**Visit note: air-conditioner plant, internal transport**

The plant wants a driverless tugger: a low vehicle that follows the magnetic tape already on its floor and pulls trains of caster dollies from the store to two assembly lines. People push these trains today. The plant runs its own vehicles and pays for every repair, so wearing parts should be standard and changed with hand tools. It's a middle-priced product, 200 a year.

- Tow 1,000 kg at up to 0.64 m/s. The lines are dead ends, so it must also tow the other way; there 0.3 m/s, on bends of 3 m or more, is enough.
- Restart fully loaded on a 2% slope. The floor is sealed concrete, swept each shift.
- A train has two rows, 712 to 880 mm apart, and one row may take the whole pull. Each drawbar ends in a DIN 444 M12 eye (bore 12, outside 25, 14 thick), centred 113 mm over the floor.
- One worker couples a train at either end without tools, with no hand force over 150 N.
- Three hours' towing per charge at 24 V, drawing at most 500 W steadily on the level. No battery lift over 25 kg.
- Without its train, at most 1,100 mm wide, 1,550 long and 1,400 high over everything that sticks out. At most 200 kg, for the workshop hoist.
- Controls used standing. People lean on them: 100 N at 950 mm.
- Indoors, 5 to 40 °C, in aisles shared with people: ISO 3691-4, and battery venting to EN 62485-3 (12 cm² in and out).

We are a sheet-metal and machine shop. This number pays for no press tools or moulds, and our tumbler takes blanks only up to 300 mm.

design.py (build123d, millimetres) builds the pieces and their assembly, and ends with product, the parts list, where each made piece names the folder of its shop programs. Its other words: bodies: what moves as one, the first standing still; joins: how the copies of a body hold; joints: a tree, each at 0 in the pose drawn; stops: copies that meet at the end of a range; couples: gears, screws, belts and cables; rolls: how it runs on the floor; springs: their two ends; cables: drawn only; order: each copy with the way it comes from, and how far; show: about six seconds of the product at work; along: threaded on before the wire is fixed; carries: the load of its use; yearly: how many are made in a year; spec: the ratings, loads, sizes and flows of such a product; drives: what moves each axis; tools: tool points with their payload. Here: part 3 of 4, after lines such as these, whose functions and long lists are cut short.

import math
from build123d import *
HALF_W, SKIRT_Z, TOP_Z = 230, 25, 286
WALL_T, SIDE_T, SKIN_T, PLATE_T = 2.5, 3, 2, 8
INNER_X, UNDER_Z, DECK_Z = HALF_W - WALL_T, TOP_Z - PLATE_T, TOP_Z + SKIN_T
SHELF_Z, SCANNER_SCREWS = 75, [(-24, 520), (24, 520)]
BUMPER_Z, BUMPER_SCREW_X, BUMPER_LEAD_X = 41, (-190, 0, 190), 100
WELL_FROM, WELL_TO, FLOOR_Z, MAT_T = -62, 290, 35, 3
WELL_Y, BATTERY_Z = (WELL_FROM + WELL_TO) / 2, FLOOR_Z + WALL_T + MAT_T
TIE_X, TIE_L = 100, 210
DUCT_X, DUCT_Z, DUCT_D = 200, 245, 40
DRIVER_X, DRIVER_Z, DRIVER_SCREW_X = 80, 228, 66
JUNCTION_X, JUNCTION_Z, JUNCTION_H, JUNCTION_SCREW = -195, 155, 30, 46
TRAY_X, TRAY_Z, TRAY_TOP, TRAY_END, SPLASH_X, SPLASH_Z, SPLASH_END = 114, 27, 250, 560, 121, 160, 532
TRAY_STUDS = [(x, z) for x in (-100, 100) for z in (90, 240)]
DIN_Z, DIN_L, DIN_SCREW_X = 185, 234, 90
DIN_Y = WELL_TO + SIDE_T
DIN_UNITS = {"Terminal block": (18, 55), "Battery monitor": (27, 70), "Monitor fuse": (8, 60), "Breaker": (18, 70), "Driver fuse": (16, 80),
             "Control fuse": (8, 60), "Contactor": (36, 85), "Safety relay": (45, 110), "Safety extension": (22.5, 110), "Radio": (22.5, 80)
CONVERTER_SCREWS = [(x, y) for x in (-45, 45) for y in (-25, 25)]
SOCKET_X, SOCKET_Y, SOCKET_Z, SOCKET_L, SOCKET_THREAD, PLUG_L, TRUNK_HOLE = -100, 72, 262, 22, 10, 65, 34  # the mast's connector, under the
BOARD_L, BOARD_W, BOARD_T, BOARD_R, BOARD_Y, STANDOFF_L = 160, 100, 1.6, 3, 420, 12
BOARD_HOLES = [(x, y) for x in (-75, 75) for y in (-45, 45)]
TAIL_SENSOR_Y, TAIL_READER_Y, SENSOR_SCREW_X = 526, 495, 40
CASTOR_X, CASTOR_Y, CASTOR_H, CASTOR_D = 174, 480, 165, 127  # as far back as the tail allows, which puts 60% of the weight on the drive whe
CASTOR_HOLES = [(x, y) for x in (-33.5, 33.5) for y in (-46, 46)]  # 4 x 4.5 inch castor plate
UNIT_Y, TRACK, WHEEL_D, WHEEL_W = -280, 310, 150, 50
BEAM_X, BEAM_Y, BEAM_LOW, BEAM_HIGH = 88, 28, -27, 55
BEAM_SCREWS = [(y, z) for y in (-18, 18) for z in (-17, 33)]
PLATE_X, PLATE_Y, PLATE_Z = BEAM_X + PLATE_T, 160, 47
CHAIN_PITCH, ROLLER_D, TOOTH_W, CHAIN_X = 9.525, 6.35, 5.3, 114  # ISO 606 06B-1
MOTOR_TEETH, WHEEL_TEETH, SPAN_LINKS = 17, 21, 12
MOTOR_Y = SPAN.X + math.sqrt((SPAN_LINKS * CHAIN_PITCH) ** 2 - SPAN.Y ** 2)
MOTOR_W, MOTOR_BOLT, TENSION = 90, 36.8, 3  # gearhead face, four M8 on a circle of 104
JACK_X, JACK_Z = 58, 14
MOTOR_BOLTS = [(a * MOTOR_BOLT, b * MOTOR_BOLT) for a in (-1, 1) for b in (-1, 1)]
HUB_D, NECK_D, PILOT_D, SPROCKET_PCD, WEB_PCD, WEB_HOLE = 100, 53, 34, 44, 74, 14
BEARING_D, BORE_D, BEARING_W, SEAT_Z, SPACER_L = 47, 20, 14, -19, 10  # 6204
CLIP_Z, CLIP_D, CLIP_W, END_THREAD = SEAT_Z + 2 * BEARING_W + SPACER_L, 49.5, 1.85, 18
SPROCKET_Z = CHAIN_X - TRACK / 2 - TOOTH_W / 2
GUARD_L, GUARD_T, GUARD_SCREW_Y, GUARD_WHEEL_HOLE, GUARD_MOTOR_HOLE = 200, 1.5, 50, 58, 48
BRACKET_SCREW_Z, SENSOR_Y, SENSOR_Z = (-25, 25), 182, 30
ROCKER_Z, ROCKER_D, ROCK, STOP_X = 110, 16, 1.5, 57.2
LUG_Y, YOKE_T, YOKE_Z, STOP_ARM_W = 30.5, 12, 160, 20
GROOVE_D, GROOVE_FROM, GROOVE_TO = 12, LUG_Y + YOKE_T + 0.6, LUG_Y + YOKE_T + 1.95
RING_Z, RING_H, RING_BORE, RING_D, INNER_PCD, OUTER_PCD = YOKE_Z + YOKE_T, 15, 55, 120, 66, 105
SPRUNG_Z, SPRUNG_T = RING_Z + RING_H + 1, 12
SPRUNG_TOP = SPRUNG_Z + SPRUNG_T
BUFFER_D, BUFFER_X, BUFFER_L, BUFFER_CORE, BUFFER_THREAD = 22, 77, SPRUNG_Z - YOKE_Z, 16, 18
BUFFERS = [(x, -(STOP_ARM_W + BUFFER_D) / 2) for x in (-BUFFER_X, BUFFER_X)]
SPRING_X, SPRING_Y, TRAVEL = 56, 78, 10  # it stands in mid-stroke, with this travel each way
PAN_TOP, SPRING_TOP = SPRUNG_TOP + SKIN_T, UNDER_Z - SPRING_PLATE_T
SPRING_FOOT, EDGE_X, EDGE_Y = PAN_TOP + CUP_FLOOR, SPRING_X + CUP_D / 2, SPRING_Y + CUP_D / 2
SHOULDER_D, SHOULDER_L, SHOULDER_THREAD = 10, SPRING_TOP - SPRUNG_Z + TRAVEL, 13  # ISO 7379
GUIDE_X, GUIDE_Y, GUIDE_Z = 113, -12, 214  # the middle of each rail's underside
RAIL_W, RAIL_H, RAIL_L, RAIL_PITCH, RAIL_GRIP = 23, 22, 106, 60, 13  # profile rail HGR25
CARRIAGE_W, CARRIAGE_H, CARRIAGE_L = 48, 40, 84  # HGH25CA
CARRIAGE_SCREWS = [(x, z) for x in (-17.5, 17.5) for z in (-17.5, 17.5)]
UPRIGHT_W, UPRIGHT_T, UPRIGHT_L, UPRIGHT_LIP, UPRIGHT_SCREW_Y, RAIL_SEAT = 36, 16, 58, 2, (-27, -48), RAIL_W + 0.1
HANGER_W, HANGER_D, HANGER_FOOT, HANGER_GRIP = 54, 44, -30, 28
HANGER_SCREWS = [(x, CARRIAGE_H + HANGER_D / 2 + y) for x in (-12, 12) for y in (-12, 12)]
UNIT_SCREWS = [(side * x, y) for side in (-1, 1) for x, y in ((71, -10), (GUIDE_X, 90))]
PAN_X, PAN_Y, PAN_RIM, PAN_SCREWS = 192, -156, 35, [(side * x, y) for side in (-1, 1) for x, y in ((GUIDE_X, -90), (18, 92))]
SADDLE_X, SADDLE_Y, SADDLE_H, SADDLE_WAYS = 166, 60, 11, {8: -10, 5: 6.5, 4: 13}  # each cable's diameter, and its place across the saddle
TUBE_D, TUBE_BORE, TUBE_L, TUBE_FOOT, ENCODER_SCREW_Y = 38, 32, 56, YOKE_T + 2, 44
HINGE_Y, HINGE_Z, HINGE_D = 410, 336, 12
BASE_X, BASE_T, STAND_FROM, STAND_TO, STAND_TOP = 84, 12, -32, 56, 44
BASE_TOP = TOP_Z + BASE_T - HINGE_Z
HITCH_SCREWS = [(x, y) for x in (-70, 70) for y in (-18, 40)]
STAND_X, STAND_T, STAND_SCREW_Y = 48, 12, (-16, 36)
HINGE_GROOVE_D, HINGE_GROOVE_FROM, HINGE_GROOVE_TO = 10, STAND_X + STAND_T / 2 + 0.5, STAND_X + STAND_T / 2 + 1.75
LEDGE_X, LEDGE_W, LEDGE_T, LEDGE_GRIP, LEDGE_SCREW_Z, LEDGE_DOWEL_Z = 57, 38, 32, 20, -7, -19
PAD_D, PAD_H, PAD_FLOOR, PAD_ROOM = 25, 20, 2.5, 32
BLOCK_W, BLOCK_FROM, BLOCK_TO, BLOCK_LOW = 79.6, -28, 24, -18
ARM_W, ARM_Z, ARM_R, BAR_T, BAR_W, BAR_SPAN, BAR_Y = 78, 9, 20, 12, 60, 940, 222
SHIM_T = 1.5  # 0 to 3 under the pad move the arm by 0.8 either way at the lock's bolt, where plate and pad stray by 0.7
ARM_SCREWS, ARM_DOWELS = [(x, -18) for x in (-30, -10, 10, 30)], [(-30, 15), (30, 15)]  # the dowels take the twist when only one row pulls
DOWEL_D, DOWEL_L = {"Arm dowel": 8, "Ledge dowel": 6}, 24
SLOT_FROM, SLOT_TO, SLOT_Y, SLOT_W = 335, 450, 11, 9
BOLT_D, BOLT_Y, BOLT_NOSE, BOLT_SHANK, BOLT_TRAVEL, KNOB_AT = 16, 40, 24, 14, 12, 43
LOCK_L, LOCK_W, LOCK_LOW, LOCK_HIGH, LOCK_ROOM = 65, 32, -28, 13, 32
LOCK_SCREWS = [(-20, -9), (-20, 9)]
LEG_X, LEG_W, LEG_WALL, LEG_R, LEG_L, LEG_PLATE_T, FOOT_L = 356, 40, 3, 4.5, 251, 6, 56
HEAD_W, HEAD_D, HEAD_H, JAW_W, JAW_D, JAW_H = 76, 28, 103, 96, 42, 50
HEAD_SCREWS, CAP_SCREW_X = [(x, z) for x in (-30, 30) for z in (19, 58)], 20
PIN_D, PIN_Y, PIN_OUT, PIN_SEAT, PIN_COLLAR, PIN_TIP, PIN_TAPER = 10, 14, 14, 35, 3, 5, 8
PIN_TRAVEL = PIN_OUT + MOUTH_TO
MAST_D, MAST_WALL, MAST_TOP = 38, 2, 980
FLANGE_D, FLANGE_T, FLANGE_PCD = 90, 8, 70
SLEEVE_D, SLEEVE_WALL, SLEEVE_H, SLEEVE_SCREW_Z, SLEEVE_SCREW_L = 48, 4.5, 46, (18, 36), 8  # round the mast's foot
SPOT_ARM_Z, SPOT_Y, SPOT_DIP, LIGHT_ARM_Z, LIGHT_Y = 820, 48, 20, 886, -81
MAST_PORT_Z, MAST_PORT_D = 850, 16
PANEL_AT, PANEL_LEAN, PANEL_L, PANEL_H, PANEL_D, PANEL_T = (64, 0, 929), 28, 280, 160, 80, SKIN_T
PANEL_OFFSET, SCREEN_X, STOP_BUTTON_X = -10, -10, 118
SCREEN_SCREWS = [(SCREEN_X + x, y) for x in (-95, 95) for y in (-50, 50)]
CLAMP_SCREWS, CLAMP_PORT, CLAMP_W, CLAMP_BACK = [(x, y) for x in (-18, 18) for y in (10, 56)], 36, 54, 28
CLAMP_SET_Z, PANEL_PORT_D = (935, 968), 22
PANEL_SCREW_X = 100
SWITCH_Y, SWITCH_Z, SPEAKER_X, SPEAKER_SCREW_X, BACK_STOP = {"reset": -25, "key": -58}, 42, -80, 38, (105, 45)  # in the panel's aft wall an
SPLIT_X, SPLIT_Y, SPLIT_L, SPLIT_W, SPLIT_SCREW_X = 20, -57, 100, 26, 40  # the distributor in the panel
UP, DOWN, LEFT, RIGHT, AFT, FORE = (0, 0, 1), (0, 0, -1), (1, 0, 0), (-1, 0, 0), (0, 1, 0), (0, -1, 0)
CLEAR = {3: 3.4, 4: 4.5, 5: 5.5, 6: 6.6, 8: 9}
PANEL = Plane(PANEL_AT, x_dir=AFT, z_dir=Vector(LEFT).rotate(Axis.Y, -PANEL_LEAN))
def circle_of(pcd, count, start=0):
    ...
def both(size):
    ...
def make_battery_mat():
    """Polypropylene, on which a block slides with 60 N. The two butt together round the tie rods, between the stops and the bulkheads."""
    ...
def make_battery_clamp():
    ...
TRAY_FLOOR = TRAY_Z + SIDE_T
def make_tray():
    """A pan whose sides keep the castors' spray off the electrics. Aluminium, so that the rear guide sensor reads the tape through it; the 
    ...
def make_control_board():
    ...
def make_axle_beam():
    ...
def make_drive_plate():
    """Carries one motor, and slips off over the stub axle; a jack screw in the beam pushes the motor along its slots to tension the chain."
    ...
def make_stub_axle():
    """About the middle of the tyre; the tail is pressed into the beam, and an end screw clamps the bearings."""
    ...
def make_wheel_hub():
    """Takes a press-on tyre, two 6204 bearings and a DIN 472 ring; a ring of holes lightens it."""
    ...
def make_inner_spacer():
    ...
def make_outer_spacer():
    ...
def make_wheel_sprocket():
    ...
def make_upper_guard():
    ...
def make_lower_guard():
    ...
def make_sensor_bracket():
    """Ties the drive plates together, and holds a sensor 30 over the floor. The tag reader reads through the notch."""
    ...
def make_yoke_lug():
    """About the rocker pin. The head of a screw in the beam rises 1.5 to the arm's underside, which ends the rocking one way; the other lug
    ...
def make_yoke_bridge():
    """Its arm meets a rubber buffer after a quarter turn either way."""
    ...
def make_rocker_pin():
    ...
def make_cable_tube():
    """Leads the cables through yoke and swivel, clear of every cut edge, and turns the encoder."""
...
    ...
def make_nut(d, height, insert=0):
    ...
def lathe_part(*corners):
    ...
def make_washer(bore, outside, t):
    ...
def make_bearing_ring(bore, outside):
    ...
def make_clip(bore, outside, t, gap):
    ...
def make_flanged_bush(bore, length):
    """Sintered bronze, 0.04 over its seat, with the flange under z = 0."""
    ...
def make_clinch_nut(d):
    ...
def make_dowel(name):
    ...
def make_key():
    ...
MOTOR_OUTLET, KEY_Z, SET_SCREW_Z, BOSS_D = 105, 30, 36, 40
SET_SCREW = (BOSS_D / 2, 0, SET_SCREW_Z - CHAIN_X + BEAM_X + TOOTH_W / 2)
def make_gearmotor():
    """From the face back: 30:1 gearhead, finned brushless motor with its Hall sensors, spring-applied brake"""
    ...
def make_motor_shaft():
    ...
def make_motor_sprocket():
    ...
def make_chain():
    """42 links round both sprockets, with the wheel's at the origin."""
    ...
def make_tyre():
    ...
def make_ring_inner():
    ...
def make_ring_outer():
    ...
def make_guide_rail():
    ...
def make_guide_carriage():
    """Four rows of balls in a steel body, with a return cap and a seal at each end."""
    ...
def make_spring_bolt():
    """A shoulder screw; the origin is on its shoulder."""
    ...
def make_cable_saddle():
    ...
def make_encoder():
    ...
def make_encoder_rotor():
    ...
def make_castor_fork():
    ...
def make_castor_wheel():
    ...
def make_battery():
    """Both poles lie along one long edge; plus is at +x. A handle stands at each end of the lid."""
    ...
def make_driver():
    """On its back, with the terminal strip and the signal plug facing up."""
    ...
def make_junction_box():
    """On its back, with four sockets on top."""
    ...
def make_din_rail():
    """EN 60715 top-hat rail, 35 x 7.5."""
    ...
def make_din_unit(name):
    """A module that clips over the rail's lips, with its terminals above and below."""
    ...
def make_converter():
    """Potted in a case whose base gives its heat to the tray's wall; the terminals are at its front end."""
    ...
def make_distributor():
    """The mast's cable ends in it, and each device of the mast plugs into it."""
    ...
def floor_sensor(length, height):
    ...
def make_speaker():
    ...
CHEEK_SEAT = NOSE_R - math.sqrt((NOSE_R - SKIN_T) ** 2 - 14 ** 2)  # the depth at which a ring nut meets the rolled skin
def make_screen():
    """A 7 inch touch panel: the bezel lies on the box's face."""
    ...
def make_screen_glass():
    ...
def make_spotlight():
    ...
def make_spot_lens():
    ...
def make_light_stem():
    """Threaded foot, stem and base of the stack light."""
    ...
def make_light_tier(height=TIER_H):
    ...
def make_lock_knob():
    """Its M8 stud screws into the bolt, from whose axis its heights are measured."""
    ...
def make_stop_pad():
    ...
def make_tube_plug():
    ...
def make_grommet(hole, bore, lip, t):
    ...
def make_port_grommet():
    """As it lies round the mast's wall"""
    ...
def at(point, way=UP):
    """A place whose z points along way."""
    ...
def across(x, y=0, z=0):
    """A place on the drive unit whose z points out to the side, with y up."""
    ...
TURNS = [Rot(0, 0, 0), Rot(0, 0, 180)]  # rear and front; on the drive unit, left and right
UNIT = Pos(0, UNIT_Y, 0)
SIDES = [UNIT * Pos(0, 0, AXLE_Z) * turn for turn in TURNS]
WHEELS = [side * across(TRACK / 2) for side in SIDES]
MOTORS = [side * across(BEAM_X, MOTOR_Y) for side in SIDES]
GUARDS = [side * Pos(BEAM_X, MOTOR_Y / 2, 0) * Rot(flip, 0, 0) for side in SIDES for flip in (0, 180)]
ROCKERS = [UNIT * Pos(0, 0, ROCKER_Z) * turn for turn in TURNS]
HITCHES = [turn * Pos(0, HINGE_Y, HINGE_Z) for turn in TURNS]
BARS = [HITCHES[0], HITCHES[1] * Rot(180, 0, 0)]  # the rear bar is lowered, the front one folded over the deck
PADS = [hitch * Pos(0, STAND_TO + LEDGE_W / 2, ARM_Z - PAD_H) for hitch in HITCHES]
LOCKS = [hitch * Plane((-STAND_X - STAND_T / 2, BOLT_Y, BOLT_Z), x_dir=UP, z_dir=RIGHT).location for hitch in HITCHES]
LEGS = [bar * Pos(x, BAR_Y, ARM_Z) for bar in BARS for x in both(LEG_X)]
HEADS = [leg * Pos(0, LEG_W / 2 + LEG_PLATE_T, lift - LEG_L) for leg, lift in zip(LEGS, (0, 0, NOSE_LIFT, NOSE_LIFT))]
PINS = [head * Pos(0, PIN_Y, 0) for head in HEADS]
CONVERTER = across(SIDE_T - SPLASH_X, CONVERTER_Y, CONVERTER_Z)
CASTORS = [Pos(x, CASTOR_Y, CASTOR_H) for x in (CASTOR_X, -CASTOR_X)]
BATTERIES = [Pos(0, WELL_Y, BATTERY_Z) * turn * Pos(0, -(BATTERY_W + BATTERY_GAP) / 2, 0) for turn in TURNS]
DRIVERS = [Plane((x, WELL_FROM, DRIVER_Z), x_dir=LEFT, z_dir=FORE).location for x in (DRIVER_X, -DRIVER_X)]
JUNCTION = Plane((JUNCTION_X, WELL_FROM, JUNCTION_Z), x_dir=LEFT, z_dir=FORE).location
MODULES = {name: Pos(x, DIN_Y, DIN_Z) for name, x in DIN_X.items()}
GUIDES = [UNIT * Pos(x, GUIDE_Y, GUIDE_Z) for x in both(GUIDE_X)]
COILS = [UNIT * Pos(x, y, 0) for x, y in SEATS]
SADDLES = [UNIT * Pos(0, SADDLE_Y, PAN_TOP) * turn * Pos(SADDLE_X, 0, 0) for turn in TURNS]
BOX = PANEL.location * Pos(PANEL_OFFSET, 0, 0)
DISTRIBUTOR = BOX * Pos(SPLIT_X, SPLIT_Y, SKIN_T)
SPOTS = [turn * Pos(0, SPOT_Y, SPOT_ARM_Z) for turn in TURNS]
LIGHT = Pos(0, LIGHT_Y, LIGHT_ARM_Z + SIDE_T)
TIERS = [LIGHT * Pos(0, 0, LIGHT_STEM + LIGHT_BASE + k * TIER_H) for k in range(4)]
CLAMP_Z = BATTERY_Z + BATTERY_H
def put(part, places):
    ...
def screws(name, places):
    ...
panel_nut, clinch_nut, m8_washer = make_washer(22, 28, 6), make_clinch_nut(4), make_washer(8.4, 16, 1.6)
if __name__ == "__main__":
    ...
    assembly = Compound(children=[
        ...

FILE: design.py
        *put(make_castor_fork(), CASTORS),  # Castor fork
        *put(make_castor_wheel(), [castor * at((0, 0, CASTOR_D / 2 - CASTOR_H), LEFT) for castor in CASTORS]),  # Castor wheel
        *put(m8_washer, [castor * at((x, y, -5), DOWN) for castor in CASTORS for x, y in CASTOR_HOLES]),  # Castor washer
        *screws("Castor screw", [castor * at((x, y, -6.6), DOWN) for castor in CASTORS for x, y in CASTOR_HOLES]),  # Castor screw

        *put(make_battery_mat(), BATTERIES),  # Battery mat
        *put(make_battery(), BATTERIES),  # Battery
        Pos(0, WELL_Y, CLAMP_Z) * make_battery_clamp(),  # Battery clamp-1
        *put(lathe_part((0, 0), (6, 0), (6, -TIE_L), (0, -TIE_L)), [Pos(x, WELL_Y, FLOOR_Z - 8 + TIE_L) for x in both(TIE_X)]),  # Tie rod
        *put(make_clinch_nut(6), [at((x, WELL_Y, FLOOR_Z), DOWN) for x in both(TIE_X)]),  # Floor nut
        *put(make_nut(6, 5.2, 1.8), [Pos(x, WELL_Y, CLAMP_Z + SIDE_T) for x in both(TIE_X)]),  # Tie nut
        *put(make_grommet(DUCT_D, DUCT_D - 6, DUCT_D + 6, WALL_T), [at((x, y, DUCT_Z), way) for y, way in ((WELL_FROM, AFT), (WELL_TO, FORE)) for x in both(DUCT_X)]),  # Grommet
        *put(make_driver(), DRIVERS),  # Motor driver
        *screws("Driver screw", [driver * Pos(x, 0, 3) for driver in DRIVERS for x in both(DRIVER_SCREW_X)]),  # Driver screw
        *put(clinch_nut, [driver * at((x, 0, -WALL_T), DOWN) for driver in DRIVERS for x in both(DRIVER_SCREW_X)]),  # Driver nut
        JUNCTION * make_junction_box(),  # Junction box-1
        *screws("Junction screw", [JUNCTION * Pos(0, y, 3) for y in both(JUNCTION_SCREW)]),  # Junction screw
        *put(clinch_nut, [JUNCTION * at((0, y, -WALL_T), DOWN) for y in both(JUNCTION_SCREW)]),  # Junction nut
        make_tray(),  # Tray-1
        *put(lathe_part((0, 0), (5, 0), (5, 15, 0.6), (0, 15)), [at((x, WELL_TO - WALL_T, z), AFT) for x, z in TRAY_STUDS]),  # Tray stud
        *put(make_nut(5, 4.7, 1.5), [at((x, DIN_Y, z), AFT) for x, z in TRAY_STUDS]),  # Tray nut
        Pos(0, DIN_Y, DIN_Z) * make_din_rail(),  # DIN rail-1
        *screws("Rail screw", [at((x, DIN_Y + 1, DIN_Z), AFT) for x in both(DIN_SCREW_X)]),  # Rail screw
        *put(clinch_nut, [at((x, WELL_TO, DIN_Z), FORE) for x in both(DIN_SCREW_X)]),  # Rail nut
        MODULES["Terminal block"] * make_din_unit("Terminal block"),  # Terminal block-1
        MODULES["Battery monitor"] * make_din_unit("Battery monitor"),  # Battery monitor-1
        MODULES["Monitor fuse"] * make_din_unit("Monitor fuse"),  # Monitor fuse-1
        MODULES["Breaker"] * make_din_unit("Breaker"),  # Breaker-1
        MODULES["Driver fuse"] * make_din_unit("Driver fuse"),  # Driver fuse-1
        MODULES["Charge fuse"] * make_din_unit("Charge fuse"),  # Charge fuse-1
        MODULES["Control fuse"] * make_din_unit("Control fuse"),  # Control fuse-1
        MODULES["Contactor"] * make_din_unit("Contactor"),  # Contactor-1
        MODULES["Safety relay"] * make_din_unit("Safety relay"),  # Safety relay-1
        MODULES["Safety extension"] * make_din_unit("Safety extension"),  # Safety extension-1
        MODULES["Radio"] * make_din_unit("Radio"),  # Radio-1
        CONVERTER * make_converter(),  # Converter-1
        *screws("Converter screw", [CONVERTER * at((x, y, -SIDE_T), DOWN) for x, y in CONVERTER_SCREWS]),  # Converter screw
        *put(make_washer(3, 4.2, STANDOFF_L), [Pos(x, BOARD_Y + y, TRAY_Z) for x, y in BOARD_HOLES]),  # Standoff
        Pos(0, BOARD_Y, TRAY_Z + STANDOFF_L) * make_control_board(),  # Control board-1
        *screws("Board screw", [Pos(x, BOARD_Y + y, TRAY_Z + STANDOFF_L + BOARD_T) for x, y in BOARD_HOLES]),  # Board screw
        *put(floor_sensor(165, 25), [Pos(0, TAIL_SENSOR_Y, TRAY_FLOOR), Pos(0, UNIT_Y - SENSOR_Y, SENSOR_Z)]),  # Guide sensor
        *put(floor_sensor(110, 32), [Pos(0, UNIT_Y + SENSOR_Y, SENSOR_Z), Pos(0, TAIL_READER_Y, TRAY_FLOOR)]),  # Tag reader
        *screws("Sensor screw", [at((x, y, TRAY_Z), DOWN) for y in (TAIL_SENSOR_Y, TAIL_READER_Y, UNIT_Y - SENSOR_Y, UNIT_Y + SENSOR_Y) for x in both(SENSOR_SCREW_X)]),  # Sensor screw

        UNIT * Pos(0, 0, UNDER_Z) * make_spring_plate(),  # Spring plate-1
        *screws("Unit screw", [UNIT * Pos(x, y, TOP_Z) for x, y in UNIT_SCREWS]),  # Unit screw
        *put(make_carriage_hanger(), GUIDES),  # Carriage hanger
        *screws("Hanger screw", [UNIT * Pos(x, y, UNDER_Z - 0.19) for x, y in at_guides(HANGER_SCREWS)]),  # Hanger screw
        *put(make_guide_carriage(), GUIDES),  # Guide carriage
        *screws("Carriage screw", [guide * at((x, CARRIAGE_H + HANGER_GRIP, z), AFT) for guide in GUIDES for x, z in CARRIAGE_SCREWS]),  # Carriage screw
        *put(make_spring_bolt(), [coil * at((0, 0, SPRING_TOP), DOWN) for coil in COILS]),  # Spring bolt
        *put(make_suspension_spring(), [coil * Pos(0, 0, SPRING_FOOT) for coil in COILS]),  # Suspension spring
        UNIT * Pos(0, 0, SPRUNG_Z) * make_sprung_plate(),  # Sprung plate-1
        *put(make_rail_upright(), GUIDES),  # Rail upright
        *screws("Upright screw", [guide * at((0, y, SPRUNG_Z - GUIDE_Z), DOWN) for guide in GUIDES for y in UPRIGHT_SCREW_Y]),  # Upright screw
        *put(make_guide_rail(), GUIDES),  # Guide rail
        *screws("Guide screw", [guide * at((0, RAIL_GRIP, z), AFT) for guide in GUIDES for z in both(RAIL_PITCH / 2)]),  # Guide screw
        *put(make_spring_cup(), [coil * Pos(0, 0, PAN_TOP) for coil in COILS]),  # Spring cup
        UNIT * Pos(0, 0, SPRUNG_TOP) * make_cable_pan(),  # Cable pan-1
        *screws("Pan screw", [UNIT * Pos(x, y, PAN_TOP) for x, y in PAN_SCREWS]),  # Pan screw
        *put(make_cable_saddle(), SADDLES),  # Cable saddle
        *screws("Saddle screw", [saddle * Pos(0, 0, SADDLE_H) for saddle in SADDLES]),  # Saddle screw
        *put(clinch_nut, [saddle * at((0, 0, -SKIN_T), DOWN) for saddle in SADDLES]),  # Saddle nut
        *put(make_stop_post(), [UNIT * Pos(x, y, SPRUNG_Z) for x, y in BUFFERS]),  # Stop post
        *put(make_washer(BUFFER_CORE, BUFFER_D, BUFFER_L), [UNIT * Pos(x, y, YOKE_Z) for x, y in BUFFERS]),  # Buffer
        *screws("Buffer screw", [UNIT * Pos(x, y, SPRUNG_TOP) for x, y in BUFFERS]),  # Buffer screw
        UNIT * Pos(0, 0, SPRUNG_Z - RING_H) * make_ring_outer(),  # Slewing ring outer-1
        *screws("Outer ring screw", [UNIT * Pos(x, y, SPRUNG_TOP) for x, y in circle_of(OUTER_PCD, 6)]),  # Outer ring screw
        UNIT * Pos(0, 0, SPRUNG_TOP) * make_encoder(),  # Swivel encoder-1
        *screws("Encoder screw", [UNIT * Pos(0, y, SPRUNG_TOP + 3) for y in both(ENCODER_SCREW_Y)]),  # Encoder screw
        UNIT * Pos(0, 0, SPRUNG_TOP) * Rot(0, 0, 90) * make_encoder_rotor(),  # Encoder rotor-1
        *screws("Encoder set screw", [UNIT * at((0, TUBE_D / 2 - 0.02 + 6, SPRUNG_TOP + 23), AFT)]),  # Encoder set screw
        UNIT * Pos(0, 0, RING_Z) * make_ring_inner(),  # Slewing ring inner-1
        *screws("Inner ring screw", [UNIT * Pos(x, y, RING_Z + RING_H - 5.5) for x, y in circle_of(INNER_PCD, 4, 45)]),  # Inner ring screw
        UNIT * Pos(0, 0, RING_Z) * make_cable_tube(),  # Cable tube-1
        UNIT * Pos(0, 0, YOKE_Z) * make_yoke_bridge(),  # Yoke bridge-1
        *put(make_yoke_lug(), [rocker * Pos(0, LUG_Y, 0) for rocker in ROCKERS]),  # Yoke lug
        ROCKERS[0] * at((0, 0, 0), AFT) * make_rocker_pin(),  # Rocker pin-1
        *put(make_clip(GROOVE_D, 23, 1.3, 10), [rocker * Plane((0, GROOVE_FROM + 0.02, 0), x_dir=UP, z_dir=AFT).location for rocker in ROCKERS]),  # Rocker clip

        SIDES[0] * make_axle_beam(),  # Axle beam-1
        *put(make_flanged_bush(ROCKER_D, 18), [rocker * at((0, BEAM_Y, 0), FORE) for rocker in ROCKERS]),  # Rocker bush
        *screws("Rocker stop", [rocker * at((STOP_X, BEAM_Y, 0), AFT) for rocker in ROCKERS]),  # Rocker stop

        *put(make_drive_plate(), [side * Pos(BEAM_X, 0, 0) for side in SIDES]),  # Drive plate
        *screws("Beam screw", [side * across(PLATE_X, y, z) for side in SIDES for y, z in BEAM_SCREWS]),  # Beam screw
        *screws("Jack screw", [side * at((JACK_X, MOTOR_Y - MOTOR_W / 2 - 4, JACK_Z), AFT) for side in SIDES]),  # Jack screw
        *put(make_nut(6, 5.2), [side * at((JACK_X, BEAM_Y, JACK_Z), AFT) for side in SIDES]),  # Jack nut
        *put(make_gearmotor(), MOTORS),  # Gearmotor
        *put(m8_washer, [motor * Pos(x, y, PLATE_T) for motor in MOTORS for x, y in MOTOR_BOLTS]),  # Motor washer
        *screws("Motor screw", [motor * Pos(x, y, PLATE_T + 1.6) for motor in MOTORS for x, y in MOTOR_BOLTS]),  # Motor screw
        *put(make_motor_shaft(), MOTORS),  # Motor shaft
        *put(make_key(), [motor * Pos(0, 0, KEY_Z) for motor in MOTORS]),  # Key
        *put(make_motor_sprocket(), [side * across(CHAIN_X - TOOTH_W / 2, MOTOR_Y) for side in SIDES]),  # Motor sprocket
        *screws("Sprocket set screw", [motor * at((BOSS_D / 2 - 0.5, 0, SET_SCREW_Z), LEFT) for motor in MOTORS]),  # Sprocket set screw
        *put(make_chain(), [side * across(CHAIN_X) for side in SIDES]),  # Chain
        *put(make_upper_guard(), GUARDS[::2]),  # Upper guard
        *put(make_lower_guard(), GUARDS[1::2]),  # Lower guard
        *screws("Guard screw", [guard * Pos(PLATE_T / 2, y, PLATE_Z + GUARD_T) for guard in GUARDS for y in both(GUARD_SCREW_Y)]),  # Guard screw
        *put(make_sensor_bracket(), SIDES),  # Sensor bracket
        *screws("Bracket screw", [side * at((x, PLATE_Y + SIDE_T, z), AFT) for side in SIDES for x in both(BEAM_X + PLATE_T / 2) for z in BRACKET_SCREW_Z]),  # Bracket screw
        *put(make_stub_axle(), WHEELS),  # Stub axle
        *put(make_bearing_ring(BORE_D, 28.6), [wheel * Pos(0, 0, z) for wheel in WHEELS for z in (SEAT_Z, CLIP_Z - BEARING_W)]),  # Bearing inner
        *put(make_bearing_ring(29.2, BEARING_D), [wheel * Pos(0, 0, z) for wheel in WHEELS for z in (SEAT_Z, CLIP_Z - BEARING_W)]),  # Bearing outer
        *put(make_inner_spacer(), [wheel * Pos(0, 0, SEAT_Z + BEARING_W) for wheel in WHEELS]),  # Inner spacer
        *put(make_outer_spacer(), [wheel * Pos(0, 0, SEAT_Z + BEARING_W) for wheel in WHEELS]),  # Outer spacer
        *put(make_washer(8.4, 24, 2), [wheel * Pos(0, 0, CLIP_Z) for wheel in WHEELS]),  # Axle washer
        *screws("Axle screw", [wheel * Pos(0, 0, CLIP_Z + 2) for wheel in WHEELS]),  # Axle screw
        *put(make_clip(41, CLIP_D, 1.75, 10), [wheel * Pos(0, 0, CLIP_Z + 0.05) for wheel in WHEELS]),  # Hub circlip
        *put(make_wheel_hub(), WHEELS),  # Wheel hub
        *put(make_tyre(), WHEELS),  # Tyre
        *put(make_wheel_sprocket(), [wheel * Pos(0, 0, SPROCKET_Z) for wheel in WHEELS]),  # Wheel sprocket
        *screws("Sprocket screw", [wheel * at((x, y, SPROCKET_Z), DOWN) for wheel in WHEELS for x, y in circle_of(SPROCKET_PCD, 4, 45)]),  # Sprocket screw

        *put(make_hitch_base(), [hitch * Pos(0, 0, BASE_TOP - BASE_T) for hitch in HITCHES]),  # Hitch base
        *screws("Hitch screw", [hitch * Pos(x, y, BASE_TOP) for hitch in HITCHES for x, y in HITCH_SCREWS]),  # Hitch screw
        *put(make_hitch_cheek(), [hitch * Pos(x, 0, 0) for hitch in HITCHES for x in both(STAND_X)]),  # Hitch cheek
        *screws("Cheek screw", [hitch * at((x, y, BASE_TOP - BASE_T + 0.08), DOWN) for hitch in HITCHES for x in both(STAND_X) for y in STAND_SCREW_Y]),  # Cheek screw
        *put(make_flanged_bush(HINGE_D, 10), [hitch * at((side * (STAND_X - STAND_T / 2), 0, 0), (side, 0, 0)) for hitch in HITCHES for side in both(1)]),  # Hinge bush
        *put(make_hitch_ledge(), [hitch * Pos(0, STAND_TO, 0) for hitch in HITCHES]),  # Hitch ledge
        *screws("Ledge screw", [hitch * at((x, STAND_TO + LEDGE_GRIP, LEDGE_SCREW_Z), AFT) for hitch in HITCHES for x in both(STAND_X)]),  # Ledge screw
        *put(make_dowel("Ledge dowel"), [hitch * at((x, STAND_TO - DOWEL_L / 2, LEDGE_DOWEL_Z), AFT) for hitch in HITCHES for x in both(STAND_X)]),  # Ledge dowel
        *put(make_washer(CLEAR[5], PAD_D, SHIM_T), [pad * Pos(0, 0, -SHIM_T) for pad in PADS]),  # Pad shim
        *put(make_stop_pad(), PADS),  # Stop pad
        *screws("Pad screw", [pad * Pos(0, 0, PAD_FLOOR) for pad in PADS]),  # Pad screw
        *put(make_lock_housing(), LOCKS),  # Lock housing
        *screws("Lock screw", [lock * Pos(x, y, 30) for lock in LOCKS for x, y in LOCK_SCREWS]),  # Lock screw
        *put(make_lock_bolt(), LOCKS),  # Lock bolt
        *put(make_lock_spring(), [lock * Pos(0, 0, 4) for lock in LOCKS]),  # Lock spring
        *put(make_lock_knob(), [lock * at((0, 0, KNOB_AT), LEFT) for lock in LOCKS]),  # Lock knob
        *put(make_hinge_block(), BARS),  # Hinge block
        *put(make_hinge_pin(), [bar * at((0, 0, 0), LEFT) for bar in BARS]),  # Hinge pin
        *put(make_clip(HINGE_GROOVE_D, 20, 1.2, 8), [bar * turn * Plane((HINGE_GROOVE_FROM + 0.02, 0, 0), x_dir=UP, z_dir=LEFT).location for bar in BARS for turn in TURNS]),  # Hinge clip
        *screws("Hinge set screw", [bar * at((0, 0, BLOCK_LOW + 0.02), DOWN) for bar in BARS]),  # Hinge set screw
        *put(make_tow_bar(), [bar * Pos(0, 0, ARM_Z) for bar in BARS]),  # Tow bar
        *screws("Arm screw", [bar * Pos(x, y, ARM_Z + BAR_T) for bar in BARS for x, y in ARM_SCREWS]),  # Arm screw
        *put(make_dowel("Arm dowel"), [bar * Pos(x, y, ARM_Z - DOWEL_L / 2) for bar in BARS for x, y in ARM_DOWELS]),  # Arm dowel
        *put(make_leg_foot(), LEGS),  # Leg foot
        *put(make_leg_tube(), [leg * Pos(0, 0, -LEG_L) for leg in LEGS]),  # Leg tube
        *put(make_leg_plate(), HEADS),  # Leg plate
        *put(make_tube_plug(), [leg * Pos(0, 0, -LEG_L) for leg in LEGS]),  # Tube plug
        *put(make_leg_clamp(), [leg * Pos(0, 0, BAR_T) for leg in LEGS]),  # Leg clamp
        *screws("Leg screw", [leg * Pos(0, y, BAR_T + LEG_PLATE_T) for leg in LEGS for y in both(SLOT_Y)]),  # Leg screw
        *put(make_coupling_head(), HEADS),  # Coupling head
        *screws("Head screw", [head * at((x, -LEG_PLATE_T, z), FORE) for head in HEADS for x, z in HEAD_SCREWS]),  # Head screw
        *put(make_coupling_cap(), [pin * Pos(0, 0, HEAD_H) for pin in PINS]),  # Coupling cap
        *screws("Cap screw", [pin * Pos(x, 0, HEAD_H + SIDE_T) for pin in PINS for x in both(CAP_SCREW_X)]),  # Cap screw
        *put(make_coupling_pin(), PINS),  # Coupling pin
        *put(make_pin_spring(), [pin * Pos(0, 0, PIN_SEAT + PIN_COLLAR) for pin in PINS]),  # Pin spring
        *put(lathe_part((6, 0), (12, 0), (12, 7.8), (24, 7.8), (24, 13.8), (6, 13.8)), [pin * Pos(0, 0, PIN_TOP) for pin in PINS]),  # Pin knob

        Pos(0, 0, TOP_Z) * make_mast_tube(),  # Mast tube-1
        Pos(0, 0, TOP_Z) * make_mast_flange(),  # Mast flange-1
        Pos(0, 0, TOP_Z + FLANGE_T) * make_mast_sleeve(),  # Mast sleeve-1
        *screws("Sleeve screw", [at((0, 0.02 - MAST_D / 2 - SLEEVE_SCREW_L, TOP_Z + FLANGE_T + z), FORE) for z in SLEEVE_SCREW_Z]),  # Sleeve screw
        *screws("Mast screw", [Pos(x, y, TOP_Z + FLANGE_T) for x, y in circle_of(FLANGE_PCD, 4, 45)]),  # Mast screw
        *put(make_port_grommet(), [turn * Pos(0, 0, MAST_PORT_Z) for turn in TURNS]),  # Port grommet
        Pos(0, 0, SPOT_ARM_Z) * make_spot_arm(),  # Spot arm-1
        *put(make_spotlight(), SPOTS),  # Spotlight
        *put(make_spot_lens(), SPOTS),  # Spot lens
        *screws("Spot bolt", [spot * Pos(0, 0, SIDE_T) for spot in SPOTS]),  # Spot bolt
        Pos(0, 0, LIGHT_ARM_Z) * make_light_arm(),  # Light arm-1
        LIGHT * make_light_stem(),  # Light stem-1
        LIGHT * at((0, 0, -SIDE_T), DOWN) * make_nut(20, 10),  # Light nut-1
        TIERS[0] * make_light_tier(),  # Green tier-1
        TIERS[1] * make_light_tier(),  # Amber tier-1
        TIERS[2] * make_light_tier(),  # Red tier-1
        TIERS[3] * make_light_tier(6),  # Light cap-1
        make_mast_clamp(),  # Mast clamp-1
        *put(make_screw("ISO4028", 6, 12), [at((-MAST_D / 2 - 9, 0, z), RIGHT) for z in CLAMP_SET_Z]),  # Clamp set screw
        BOX * make_panel_back(),  # Panel back-1
        BOX * Pos(-PANEL_OFFSET, CLAMP_PORT) * make_grommet(PANEL_PORT_D, PANEL_PORT_D - 4, PANEL_PORT_D + 2.5, SKIN_T),  # Panel grommet-1
        *screws("Clamp screw", [PANEL.location * Pos(x, y, SKIN_T) for x, y in CLAMP_SCREWS]),  # Clamp screw
        BOX * Pos(SPEAKER_X, 0, SKIN_T) * make_speaker(),  # Speaker-1
        *screws("Speaker screw", [BOX * at((SPEAKER_X + x, 0, 0), DOWN) for x in both(SPEAKER_SCREW_X)]),  # Speaker screw
        DISTRIBUTOR * make_distributor(),  # Distributor-1
        *screws("Distributor screw", [DISTRIBUTOR * at((x, 0, -SKIN_T), DOWN) for x in both(SPLIT_SCREW_X)]),  # Distributor screw
        BOX * make_panel_box(),  # Panel box-1
        *screws("Panel screw", [BOX * at((x, side * PANEL_H / 2, PANEL_SCREW_Z), (0, side, 0)) for side in both(1) for x in both(PANEL_SCREW_X)]),  # Panel screw
        *put(clinch_nut, [BOX * at((x, side * (PANEL_H / 2 - PANEL_T - SKIN_T), PANEL_SCREW_Z), (0, -side, 0)) for side in both(1) for x in both(PANEL_SCREW_X)]),  # Back nut
        BOX * Pos(SCREEN_X, 0, PANEL_D) * make_screen(),  # Touch screen-1
        BOX * Pos(SCREEN_X, 0, PANEL_D) * make_screen_glass(),  # Screen glass-1
        *screws("Screen screw", [BOX * at((x, y, PANEL_D - PANEL_T), DOWN) for x, y in SCREEN_SCREWS]),  # Screen screw
    ])


# ---- The product
STEEL, STAINLESS, ALLOY, SHEET_ALLOY, C45 = "mild steel S235", "stainless steel 304", "aluminium 6061-T6", "aluminium 5052-H32", "steel C45"
GREY, BLACK, ZINC, BRIGHT, ANODISED = "#5d6470 paint", "#1c1f28 paint", "zinc steel", "stainless steel", "aluminium"
MADE = {
    (STEEL, GREY): ["Top frame", "Socket tab", "Battery well", "Battery stop", "Side panel", "End panel", "Nose panel", "Seam tab", "Castor shelf", "Tail fascia", "Nose fascia",
                    "Scanner shelf", "Cheek wall", "Cheek skin", "Switch skin"],
    (SHEET_ALLOY, BLACK): ["Panel box", "Panel back"],
    (STEEL, ZINC): ["Ballast plate", "Battery clamp", "Sprung plate", "Spring plate", "Yoke bridge", "Yoke lug", "Stop post", "Drive plate", "Upper guard", "Lower guard", "Inner spacer", "Outer spacer",
                    "Leg clamp", "Leg foot", "Leg tube", "Leg plate", "Coupling cap"],
    ("structural steel S355", ZINC): ["Tow bar"],
    (STAINLESS, BRIGHT): ["Scoop", "Front deck", "Battery hatch", "Rear deck", "Mast tube", "Mast flange", "Mast sleeve", "Spot arm", "Light arm"],
    (ALLOY, ANODISED): ["Axle beam", "Cable tube", "Rail upright", "Carriage hanger", "Hitch base", "Hitch cheek", "Hitch ledge", "Lock housing", "Hinge block", "Coupling head", "Mast clamp"],
    (SHEET_ALLOY, ANODISED): ["Tray", "Sensor bracket", "Cable pan"],
    (C45, ZINC): ["Rocker pin", "Hinge pin", "Lock bolt", "Coupling pin"],
    (C45, "blackened steel"): ["Stub axle", "Wheel hub", "Wheel sprocket"],
    ("PA6", "black plastic"): ["Spring cup"],
    ("PA6", "#e6e8c8 plastic"): ["Rest block"],
    ("spring steel", "blackened steel"): list(SPRINGS),
    ("PP", "black plastic"): ["Battery mat"],
    ("FR4", "green"): ["Control board"],
}
PITCH = {3: 0.5, 4: 0.7, 5: 0.8, 6: 1, 8: 1.25, 20: 1.5, 22: 1.5, 23: 1}


def threads(d, mouths, way, depth, male=False):
    return [{"male": male, "d": d, "pitch": PITCH[d], "from": list(Vector(mouth)), "to": list(Vector(mouth) + Vector(way) * depth)} for mouth in mouths]


def unit(name, finish, material, grams, *tapped, **more):
    return {"bought": name, "finish": finish, "material": material, "grams": grams, **({"threads": sum(tapped, [])} if tapped else {}), **more}


GEARMOTOR = "brushless geared motor 24 V 200 W, 30:1, 100 rpm, with Hall sensors and spring-applied brake"
SLEWING_RING, ENCODER, CASTOR = "four-point slewing ring bearing 55 x 120 x 15, sealed", "hollow-shaft absolute encoder 5 V, bore 38", "rigid castor 127 x 51 on ball bearings"
SCANNER, BUMPER, SCREEN = "safety laser scanner 24 V 4 W, 3 m, with two OSSD outputs and two monitored field sets", "safety contact edge 24 x 24 x 460 on its rail", "7 inch touch screen 24 V 6 W"
SPOTLIGHT, STACK_LIGHT = "blue LED spotlight 24 V 6 W", "three-tier LED stack light 24 V 3 W, 50 mm, on a stem"
NECK = threads(22, [(0, 0, 0)], DOWN, 16, male=True)
SENSOR_THREADS = threads(4, [(x, 0) for x in both(SENSOR_SCREW_X)], UP, 9)
BOUGHT = {
    "Gearmotor": unit(GEARMOTOR, "dark grey paint", "aluminium", 3900, threads(8, MOTOR_BOLTS, DOWN, 16)),
    "Motor shaft": unit(GEARMOTOR, "steel", "steel", 150),
    "Key": unit("parallel key DIN 6885 A 6 x 6 x 20", "steel", "steel", 5),
    "Motor sprocket": unit("sprocket 06B-1, 17 teeth, bore 18 with keyway", "blackened steel", "steel", 180, threads(6, [SET_SCREW], RIGHT, 8.2)),
    "Chain": unit("roller chain 06B-1, 42 links", "blackened steel", "steel", 165),
    "Tyre": unit("polyurethane press-on tyre 150 x 50 / 100", "#b5482a plastic", "polyurethane", 1050),
    "Bearing inner": {"bought": "BEARING 6204"}, "Bearing outer": {"bought": "BEARING 6204"},
    "Axle washer": unit("large washer DIN 9021 M8", ZINC, "steel", 6),
    "Hub circlip": unit("circlip DIN 472 47 x 1.75", "blackened steel", "spring steel", 8, flexible=True),
    "Rocker clip": {"bought": f"DIN6799 {GROOVE_D}"}, "Hinge clip": {"bought": f"DIN6799 {HINGE_GROOVE_D}"},
    **{name: {"bought": f"ISO2338 {d}x{DOWEL_L}"} for name, d in DOWEL_D.items()},
    "Guide rail": unit(f"profile rail HGR25, {RAIL_L} long", "steel", "steel", 340),
    "Guide carriage": unit("linear guide carriage HGH25CA, sealed, static moment 330 N m", "steel", "steel", 510, threads(6, [(x, CARRIAGE_H, z) for x, z in CARRIAGE_SCREWS], FORE, 8)),
    "Spring bolt": unit(f"shoulder screw ISO 7379 {SHOULDER_D} x {SHOULDER_L}, M8", "blackened steel", "steel", 70, threads(8, [(0, 0)], DOWN, SHOULDER_THREAD, male=True)),
    "Cable saddle": unit("cable clamp for cables of 8, 5 and 4 mm", "black plastic", "PA6", 5),
    "Stop pad": unit("polyurethane buffer 25 x 20, 90 Shore A, with a steel washer moulded in", "black rubber", "polyurethane", 13),
    "Pad shim": unit("pack of six shim washers 5.5 x 25 x 0.25", "steel", "steel", 6),
    "Rocker bush": unit("sintered bronze flanged bush 16 x 20 x 20", "bronze", "sintered bronze", 20),
    "Hinge bush": unit("sintered bronze flanged bush 12 x 16 x 12", "bronze", "sintered bronze", 10),
    "Slewing ring inner": unit(SLEWING_RING, "steel", "steel", 350),
    "Slewing ring outer": unit(SLEWING_RING, "steel", "steel", 650, threads(5, circle_of(OUTER_PCD, 6), UP, RING_H)),
    "Swivel encoder": unit(ENCODER, "black plastic", "aluminium", 140),
    "Encoder rotor": unit(ENCODER, "aluminium", "aluminium", 50, threads(4, [(25, 0, 23)], RIGHT, 6)),
    "Buffer": unit("rubber sleeve 16 x 22 x 28", "black rubber", "rubber", 6),
    "Jack nut": {"bought": "ISO4032 M6"}, "Rest washer": {"bought": "ISO7089 M6"},
    **{f"{name} washer": {"bought": "ISO7089 M8"} for name in ("Castor", "Motor")},
    **{f"{name} nut": {"bought": "CLINCH M4"} for name in ("Fascia", "Driver", "Junction", "Rail", "Back", "Saddle")}, "Floor nut": {"bought": "CLINCH M6"},
    "Scoop nut": {"bought": "CLINCH M4", "finish": BRIGHT, "material": "hardened stainless steel A286"},  # type SP, which is made for stainless sheet
    "Tray stud": {"bought": "STUD M5x15"}, "Tray nut": {"bought": "ISO7040 M5"},
    "Clamp set screw": unit("dog-point set screw ISO 4028 M6 x 12", ZINC, "steel", 2, threads(6, [(0, 0)], DOWN, 9, male=True)),
    "Castor fork": unit(CASTOR, ZINC, "steel", 1100), "Castor wheel": unit(CASTOR, "#b5482a plastic", "polyurethane", 1200),
    "Battery": unit("sealed lead battery 12 V 65 Ah, with two lifting handles", "dark grey plastic", "ABS", 21000),
    "Tie rod": {"bought": f"ROD M6x{TIE_L}"}, "Tie nut": {"bought": "ISO7040 M6"},
    "Grommet": unit("open grommet 34 x 40 x 2.5", "black rubber", "rubber", 4),
    "Port grommet": unit("open grommet 12 x 16 x 2", "black rubber", "rubber", 1),
    "Panel grommet": unit("open grommet 18 x 22 x 2", "black rubber", "rubber", 1),
    "Trunk bush": unit("ribbed push-in cable bushing 29 x 34", "black plastic", "LDPE", 2),
    "Motor driver": unit("brushless motor driver 24 V 15 A with safe torque off, and keyed plugs", "black paint", "aluminium", 320),
    "Junction box": unit("sensor junction box with four M8 sockets, 24 V 4 A", "black plastic", "PA6", 90),
    "Mast connector": unit("19-pin M23 panel socket, 24 V 8 A", "steel", "zinc", 60, NECK, threads(23, [(0, 0, SOCKET_L)], DOWN, SOCKET_THREAD, male=True)),
    "Mast plug": unit("19-pin M23 keyed cable plug, 24 V 8 A", "steel", "zinc", 70, threads(23, [(0, 0, SOCKET_L - SOCKET_THREAD)], UP, SOCKET_THREAD + 1)),
    "Distributor": unit("distribution block with a cable clamp and nine keyed sockets, 24 V 4 A", "grey plastic", "PA6", 90, threads(4, [(x, 0) for x in both(SPLIT_SCREW_X)], UP, 9)),
    "DIN rail": unit(f"top-hat rail EN 60715 35 x 7.5 x {DIN_L}", ZINC, "steel", 75),
    "Terminal block": unit("distribution terminal block 2 x 63 A", "blue plastic", "PA6", 120),
    "Battery monitor": unit("battery monitor 24 V with a 50 A shunt, isolated RS-485 and a cut-off contact at 21 V", "blue plastic", "PA6", 130),
    "Breaker": unit("DC circuit breaker and main fuse, one pole of 32 A", "white plastic", "PA6", 120),
    "Driver fuse": unit("fuse block with two blade fuses of 15 A and their minus terminals", "grey plastic", "PA6", 60),
    "Charge fuse": unit("fuse terminal 40 A with a blade fuse, 35 A", "grey plastic", "PA6", 25),
    "Control fuse": unit("fuse terminal with a 5 x 20 fuse, 5 A", "grey plastic", "PA6", 20),
    "Monitor fuse": unit("fuse terminal with a 5 x 20 fuse, 1 A", "grey plastic", "PA6", 20),
    "Contactor": unit("DC contactor 40 A, coil 24 V, with mirror contact", "light grey plastic", "PA6", 480),
    "Safety relay": unit("configurable two-channel safety relay 24 V, PL e, with 20 inputs (four of them counters), four safe outputs of 2 A and four signal outputs", "yellow plastic", "PA6", 290),
    "Safety extension": unit("extension module for the safety relay 24 V, PL e, with eight inputs and four safe outputs of 2 A", "yellow plastic", "PA6", 160),
    "Converter": unit("isolated DC converter 24 V to 24 V 4 A, for chassis mounting", "aluminium", "aluminium", 300, threads(3, CONVERTER_SCREWS, UP, 7)),
    "Radio": unit("4G radio modem 24 V 3 W, RS-485", "black plastic", "ABS", 160),
    "Antenna": unit("4G puck antenna on a 22 mm stud, with its coaxial lead", "black plastic", "ABS", 50, NECK),
    "Standoff": {"bought": f"STANDOFF M3x{STANDOFF_L}"},
    "Speaker": unit("music speaker module 24 V 5 W", "black plastic", "ABS", 160, threads(4, [(x, 0) for x in both(SPEAKER_SCREW_X)], UP, 6)),
    "Guide sensor": unit("magnetic guide sensor 24 V 1 W, 160 mm, for the tape's place and angle", "black paint", "aluminium", 250, SENSOR_THREADS),
    "Tag reader": unit("RFID tag reader 24 V 2 W", "blue plastic", "ABS", 150, SENSOR_THREADS),
    "Scanner": unit(SCANNER, "black plastic", "PC", 380, threads(4, SCANNER_SCREWS, UP, 9)), "Scanner guard": unit(SCANNER, "#d9b23a plastic", "PC", 10),
    "Bumper rail": unit(BUMPER, "#2a2c30 paint", "aluminium", 230, threads(5, [(x, 0, 0) for x in BUMPER_SCREW_X], AFT, 8)),
    "Bumper edge": unit(BUMPER, "black rubber", "rubber EPDM", 150),
    "Green lamp": unit("green LED lamp 24 V 0.5 W, 22 mm", "#35e07a plastic", "PC", 20, NECK),
    "Stop button": unit("emergency stop button 22 mm, two NC contacts 24 V 3 A", "red plastic", "PA6", 45, NECK),
    "Reset button": unit("reset push button 22 mm, 24 V 3 A", "blue plastic", "PA6", 30, NECK),
    "Isolator": unit("changeover cam switch 48 x 48 for a 22 mm hole, run - off - charge, 24 V 40 A", "black plastic", "PA6", 190, threads(22, [(0, 0, -CHEEK_SEAT)], DOWN, 14)),
    "Isolator knob": unit("handle with threaded bezel 22 mm, for the isolator", "black plastic", "PA6", 20, NECK),
    "Scoop plug": unit("blanking plug 22 mm", BRIGHT, "stainless steel", 25, NECK),
    "Key switch": unit("key switch 22 mm, off - run - push, 24 V 3 A", "black plastic", "PA6", 60, NECK),
    "Charge socket": unit("charge socket with cap and pilot contact 22 mm, 24 V 25 A", "black plastic", "PA6", 50, NECK),
    "Lamp nut": unit("ring nut M22 x 1.5", "black plastic", "PA6", 2, threads(22, [(0, 0)], UP, 6)),
    "Panel nut": unit("ring nut M22 x 1.5", "black plastic", "PA6", 2, threads(22, [(0, 0)], UP, 6)),
    "Lock knob": unit("mushroom knob 32 with M8 stud", "black plastic", "bakelite", 30, threads(8, [(0, 0, 7)], DOWN, 12, male=True)),
    "Pin knob": {"bought": "DIN466 M6"},
    "Tube plug": unit("square tube plug 40 x 40", "grey plastic", "LDPE", 6),
    "Spotlight": unit(SPOTLIGHT, BLACK, "aluminium", 300, threads(8, [(0, 0)], DOWN, 12)), "Spot lens": unit(SPOTLIGHT, "#4a4aff plastic", "PC", 20),
    "Light stem": unit(STACK_LIGHT, "light grey plastic", "aluminium", 220, threads(20, [(0, 0)], DOWN, 15, male=True)),
    "Green tier": unit(STACK_LIGHT, "#35e07a plastic", "PC", 35), "Amber tier": unit(STACK_LIGHT, "#e0a020 plastic", "PC", 35),
    "Red tier": unit(STACK_LIGHT, "#c0281e plastic", "PC", 35), "Light cap": unit(STACK_LIGHT, "light grey plastic", "PC", 8),
    "Light nut": {"bought": "ISO4035 M20x1.5"},
    "Touch screen": unit(SCREEN, "#232830 plastic", "ABS", 520, threads(3, [(x - SCREEN_X, y) for x, y in SCREEN_SCREWS], UP, 5)),
    "Screen glass": unit(SCREEN, "#a8f0f0 plastic", "glass", 40),
}


def copies(name, *numbers):
    return [f"{name}-{k}" for k in numbers]


def first(count, name):
    return copies(name, *range(1, count + 1))


def share(k, **counts):
    """The k-th share of each piece's copies, so many to a share; an underscore stands for a space."""
    return [copy for name, count in counts.items() for copy in copies(name.replace("_", " "), *range((k - 1) * count + 1, k * count + 1))]


def spot(place, point=(0, 0, 0)):
    return list((place * Pos(*point)).position)


def way(place, direction):
    return [round(v, 6) for v in (place * Pos(*direction)).position - place.position]


def step(names, comes_from, travel, **more):
    return {"put": [names] if isinstance(names, str) else names, "from": list(comes_from), "travel": travel, **more}


def group(name, start, *steps):
    return {"group": name, "steps": [{"put": [start]}, *steps]}


ENDS, HANDS = ("rear", "front"), ("left", "right")
BODIES = {
    "frame": ["Top frame-1"],
    "sprung plate": share(1, Sprung_plate=1, Rail_upright=2, Upright_screw=4, Guide_rail=2, Guide_screw=4, Spring_cup=4, Cable_pan=1, Pan_screw=4, Cable_saddle=2, Saddle_screw=2, Saddle_nut=2,
                          Stop_post=2, Buffer=2, Buffer_screw=2, Slewing_ring_outer=1, Outer_ring_screw=6, Swivel_encoder=1, Encoder_screw=2),
    "yoke": share(1, Yoke_bridge=1, Yoke_lug=2, Slewing_ring_inner=1, Inner_ring_screw=4, Cable_tube=1, Encoder_rotor=1, Encoder_set_screw=1, Rocker_pin=1, Rocker_clip=2),
    "axle": share(1, Axle_beam=1, Rocker_bush=2, Rocker_stop=2, Drive_plate=2, Beam_screw=8, Jack_screw=2, Jack_nut=2, Gearmotor=2, Motor_washer=8, Motor_screw=8, Chain=2, Upper_guard=2, Lower_guard=2,
                  Guard_screw=8, Sensor_bracket=2, Bracket_screw=8, Stub_axle=2, Bearing_inner=4, Inner_spacer=2, Axle_washer=2, Axle_screw=2, Tag_reader=1) + ["Guide sensor-2"] + copies("Sensor screw", 5, 6, 7, 8),
}
JOINTS = [
    {"name": "suspension", "type": "slide", "on": "frame", "moves": "sprung plate", "at": [0, UNIT_Y, SPRUNG_Z], "axis": UP, "range": both(TRAVEL)},  # the wheels drop into a dip, and rise over a step
    {"name": "swivel", "type": "hinge", "on": "sprung plate", "moves": "yoke", "at": [0, UNIT_Y, RING_Z + RING_H / 2], "axis": UP, "range": both(90)},
    {"name": "rocker", "type": "hinge", "on": "yoke", "moves": "axle", "at": [0, UNIT_Y, ROCKER_Z], "axis": AFT, "range": both(ROCK)},
]
STOPS = [
    {"joint": "suspension", "at": TRAVEL, "between": ["Spring cup-1", "Spring plate-1"]},
    {"joint": "suspension", "at": -TRAVEL, "between": ["Sprung plate-1", "Spring bolt-1"]},
    {"joint": "swivel", "at": 90, "between": ["Yoke bridge-1", "Buffer-1"]},
    {"joint": "swivel", "at": -90, "between": ["Yoke bridge-1", "Buffer-2"]},
    *[{"joint": "rocker", "at": angle, "between": share(k, Rocker_stop=1, Yoke_lug=1)} for k, angle in enumerate(both(ROCK), 1)],
]
COIL_ENDS = [{"copy": f"Suspension spring-{k}", "from": ["sprung plate", spot(coil, (0, 0, SPRING_FOOT))], "to": ["frame", spot(coil, (0, 0, SPRING_TOP))]} for k, coil in enumerate(COILS, 1)]
COUPLES, DRIVES, GEARING = [], [], WHEEL_TEETH / MOTOR_TEETH
for k, hand in enumerate(HANDS, 1):
    BODIES[f"{hand} wheel"] = share(k, Wheel_hub=1, Tyre=1, Wheel_sprocket=1, Sprocket_screw=4, Bearing_outer=2, Outer_spacer=1, Hub_circlip=1)
    BODIES[f"{hand} motor"] = share(k, Motor_shaft=1, Key=1, Motor_sprocket=1, Sprocket_set_screw=1)
    BODIES[f"{hand} load wheel"] = share(k, Castor_wheel=1)
    JOINTS += [{"name": f"{hand} wheel", "type": "hinge", "on": "axle", "moves": f"{hand} wheel", "at": spot(WHEELS[k - 1]), "axis": LEFT},
               {"name": f"{hand} motor", "type": "hinge", "on": "axle", "moves": f"{hand} motor", "at": spot(MOTORS[k - 1]), "axis": LEFT},
               {"name": f"{hand} load wheel", "type": "hinge", "on": "frame", "moves": f"{hand} load wheel", "at": spot(CASTORS[k - 1], (0, 0, CASTOR_D / 2 - CASTOR_H)), "axis": LEFT}]
    COUPLES.append({"follows": f"{hand} motor", "drive": f"{hand} wheel", "between": share(k, Motor_sprocket=1, Wheel_sprocket=1), "belt": f"Chain-{k}"})  # the motor drives, but the wheel's turn is what the floor sets
    # 0.64 N m x 30 x 0.8 = 15 N m at 100 rpm; the driver holds the peak to the gearhead's 20 N m. After the chain both wheels pull 494 N steadily, at up to 0.64 m/s.
    # With 1,000 kg in tow, rolling asks 232 N, a start at 0.15 m/s2 409 N, and a slope of 2% 463 N. When starting, the drivers' current is held to 520 N, which on that slope leaves 0.05 m/s2.
    DRIVES.append({"joint": f"{hand} wheel", "by": share(k, Gearmotor=1, Motor_shaft=1), "rated": round(15 * GEARING, 1), "peak": round(20 * GEARING, 1), "speed": round(600 / GEARING), "brake": True})
for k, end in enumerate(ENDS, 1):
    lock, lowered = LOCKS[k - 1], -180 * (k - 1)
    BODIES[f"{end} bar"] = share(k, Tow_bar=1, Hinge_block=1, Hinge_pin=1, Hinge_clip=2, Hinge_set_screw=1, Arm_screw=4, Arm_dowel=2, Leg_foot=2, Leg_tube=2, Leg_plate=2, Tube_plug=2,
                                 Leg_clamp=2, Leg_screw=4, Coupling_head=2, Head_screw=8, Coupling_cap=2, Cap_screw=4, Pin_spring=2)
    BODIES[f"{end} lock"] = share(k, Lock_bolt=1, Lock_knob=1)
    JOINTS += [{"name": f"{end} lock", "type": "slide", "on": "frame", "moves": f"{end} lock", "at": spot(lock), "axis": way(lock, UP), "range": [0, BOLT_TRAVEL]},
               {"name": f"{end} fold", "type": "hinge", "on": "frame", "moves": f"{end} bar", "at": spot(HITCHES[k - 1]), "axis": way(HITCHES[k - 1], LEFT),
                "range": [lowered, lowered + 180], "after": {f"{end} lock": BOLT_TRAVEL}}]
    STOPS += [{"joint": f"{end} lock", "at": 0, "between": [f"Lock bolt-{k}", f"Hitch cheek-{2 * k - 1}"]},
              {"joint": f"{end} lock", "at": BOLT_TRAVEL, "between": share(k, Lock_knob=1, Lock_housing=1)},
              {"joint": f"{end} fold", "at": lowered, "between": share(k, Tow_bar=1, Stop_pad=1)},
              {"joint": f"{end} fold", "at": lowered + 180, "between": [f"Tow bar-{k}", f"Rest block-{2 * k}"]}]
    COIL_ENDS.append({"copy": f"Lock spring-{k}", "from": [f"{end} lock", spot(lock, (0, 0, 4))], "to": ["frame", spot(lock, (0, 0, LOCK_ROOM))]})
for k, pin in enumerate(PINS, 1):
    bar = f"{ENDS[k > 2]} bar"
    BODIES[f"pin {k}"] = share(k, Coupling_pin=1, Pin_knob=1)
    JOINTS.append({"name": f"coupling {k}", "type": "slide", "on": bar, "moves": f"pin {k}", "at": spot(pin, (0, 0, PIN_SEAT)), "axis": way(pin, UP), "range": [0, PIN_TRAVEL]})
    STOPS += [{"joint": f"coupling {k}", "at": 0, "between": share(k, Coupling_pin=1, Coupling_head=1)},
              {"joint": f"coupling {k}", "at": PIN_TRAVEL, "between": share(k, Coupling_pin=1, Coupling_cap=1)}]
    COIL_ENDS.append({"copy": f"Pin spring-{k}", "from": [f"pin {k}", spot(pin, (0, 0, PIN_SEAT + PIN_COLLAR))], "to": [bar, spot(pin, (0, 0, HEAD_H))]})

CHEEKS = list(zip(first(4, "Cheek wall"), share(1, End_panel=2, Nose_panel=2), share(1, Switch_skin=3, Cheek_skin=1)))

WELDS = [  # MIG on the frame, yoke and legs; TIG on the mast
    ("Battery well-1", "Top frame-1"), ("Socket tab-1", "Top frame-1"), *[(stop, "Battery well-1") for stop in first(2, "Battery stop")],
    *[(side, other) for side in first(2, "Side panel") for other in ("Top frame-1", "Battery well-1")],
    *[(panel, f"Side panel-{side}") for (_, panel, _), side in zip(CHEEKS, (1, 2, 2, 1))],
    *[(f"Castor shelf-{k}", f"{name}-{3 - k}") for k in (1, 2) for name in ("Side panel", "End panel", "Cheek wall")],
    *[(f"Seam tab-{k}", f"Side panel-{(k + 1) // 2}") for k in range(1, 5)],
    ("Scanner shelf-1", "Tail fascia-1"), ("Scanner shelf-2", "Nose fascia-1"),
    *[(wall, other) for k, (*walls, skin) in enumerate(CHEEKS) for wall in walls for other in (("Tail fascia-1", "Nose fascia-1")[k // 2], skin)],
    *[(lug, "Yoke bridge-1") for lug in first(2, "Yoke lug")],
    *[(f"{name}-{k}", f"Leg tube-{k}") for k in range(1, 5) for name in ("Leg foot", "Leg plate")],
    *[(name, "Mast tube-1") for name in ("Mast flange-1", "Spot arm-1", "Light arm-1")], ("Mast sleeve-1", "Mast flange-1"),
]
CLINCHED = {
    "Battery well-1": share(1, Driver_nut=4, Junction_nut=2, Floor_nut=2, Tray_stud=4), "Tray-1": share(1, Standoff=4, Rail_nut=2), "Panel back-1": first(4, "Back nut"),
    "Tail fascia-1": share(1, Fascia_nut=2), "Nose fascia-1": share(2, Fascia_nut=2), "Scoop-1": share(1, Scoop_nut=2), "Scoop-2": share(2, Scoop_nut=2),
    "Cable pan-1": first(2, "Saddle nut"),
}
PRESSED = [
    *[(name, "Axle beam-1") for name in share(1, Rocker_bush=2, Stub_axle=2)],
    *[(f"Tyre-{k}", f"Wheel hub-{k}") for k in (1, 2)], *[(f"Bearing outer-{k}", f"Wheel hub-{(k + 1) // 2}") for k in range(1, 5)],  # the tyre on its steel band
    *[(f"{name}-{k}", f"Hitch cheek-{k}") for k in range(1, 5) for name in ("Hinge bush", "Ledge dowel")], *[(f"Arm dowel-{k}", f"Hinge block-{(k + 1) // 2}") for k in range(1, 5)],
    *[(f"Tube plug-{k}", f"Leg tube-{k}") for k in range(1, 5)], ("Trunk bush-1", "Top frame-1"),  # they grip by ribs
    *[(name, sheet) for sheet, names in CLINCHED.items() for name in names],  # they are self-clinching
]
GLUED = [("Cable tube-1", "Slewing ring inner-1")]  # with retaining compound
RESTING = [pair for k in (1, 2) for pair in ((f"Battery-{k}", f"Battery mat-{k}"), (f"Battery mat-{k}", "Battery well-1"))]  # the clamp's tie rods draw each block down on its mat
RESTING += [(cup, "Cable pan-1") for cup in first(4, "Spring cup")]  # each under its spring, and round its bolt
SNAPPED = [(f"{name}-1", "DIN rail-1") for name in DIN_UNITS]


# ---- Order of assembly
def frame_steps():
    """Welded, then coated with its threads masked."""
    well = group("well", "Battery well-1", step(share(1, Driver_nut=4, Junction_nut=2), AFT, 10), step(first(2, "Floor nut"), DOWN, 10), step(first(4, "Tray stud"), FORE, 20))
    steps = [{"put": ["Top frame-1"]}, step("Socket tab-1", DOWN, 20), well, step("@well", DOWN, 30), step(first(2, "Battery stop"), UP, 10),
             step("Side panel-1", RIGHT, 30), step("Side panel-2", LEFT, 30), step(first(2, "Castor shelf"), AFT, 60), step(first(4, "Seam tab"), FORE, 30)]
    for k, (turn, fascia, panel, skins) in enumerate(zip(TURNS, ("Tail fascia-1", "Nose fascia-1"), ("End panel", "Nose panel"), (copies("Switch skin", 1, 2), ["Switch skin-3", "Cheek skin-1"])), 1):
        out = way(turn, AFT)
        steps += [step(first(2, panel), out, 20), group(fascia, fascia, step(share(k, Fascia_nut=2), way(turn, FORE), 10), step(f"Scanner shelf-{k}", way(turn, FORE), 30)), step(f"@{fascia}", out, 110),
                  step(share(k, Cheek_wall=2), out, 160), step(skins, out, 130)]
    return steps + [step(share(1, Seam_screw=2), RIGHT, 15), step(share(2, Seam_screw=2), LEFT, 15)]
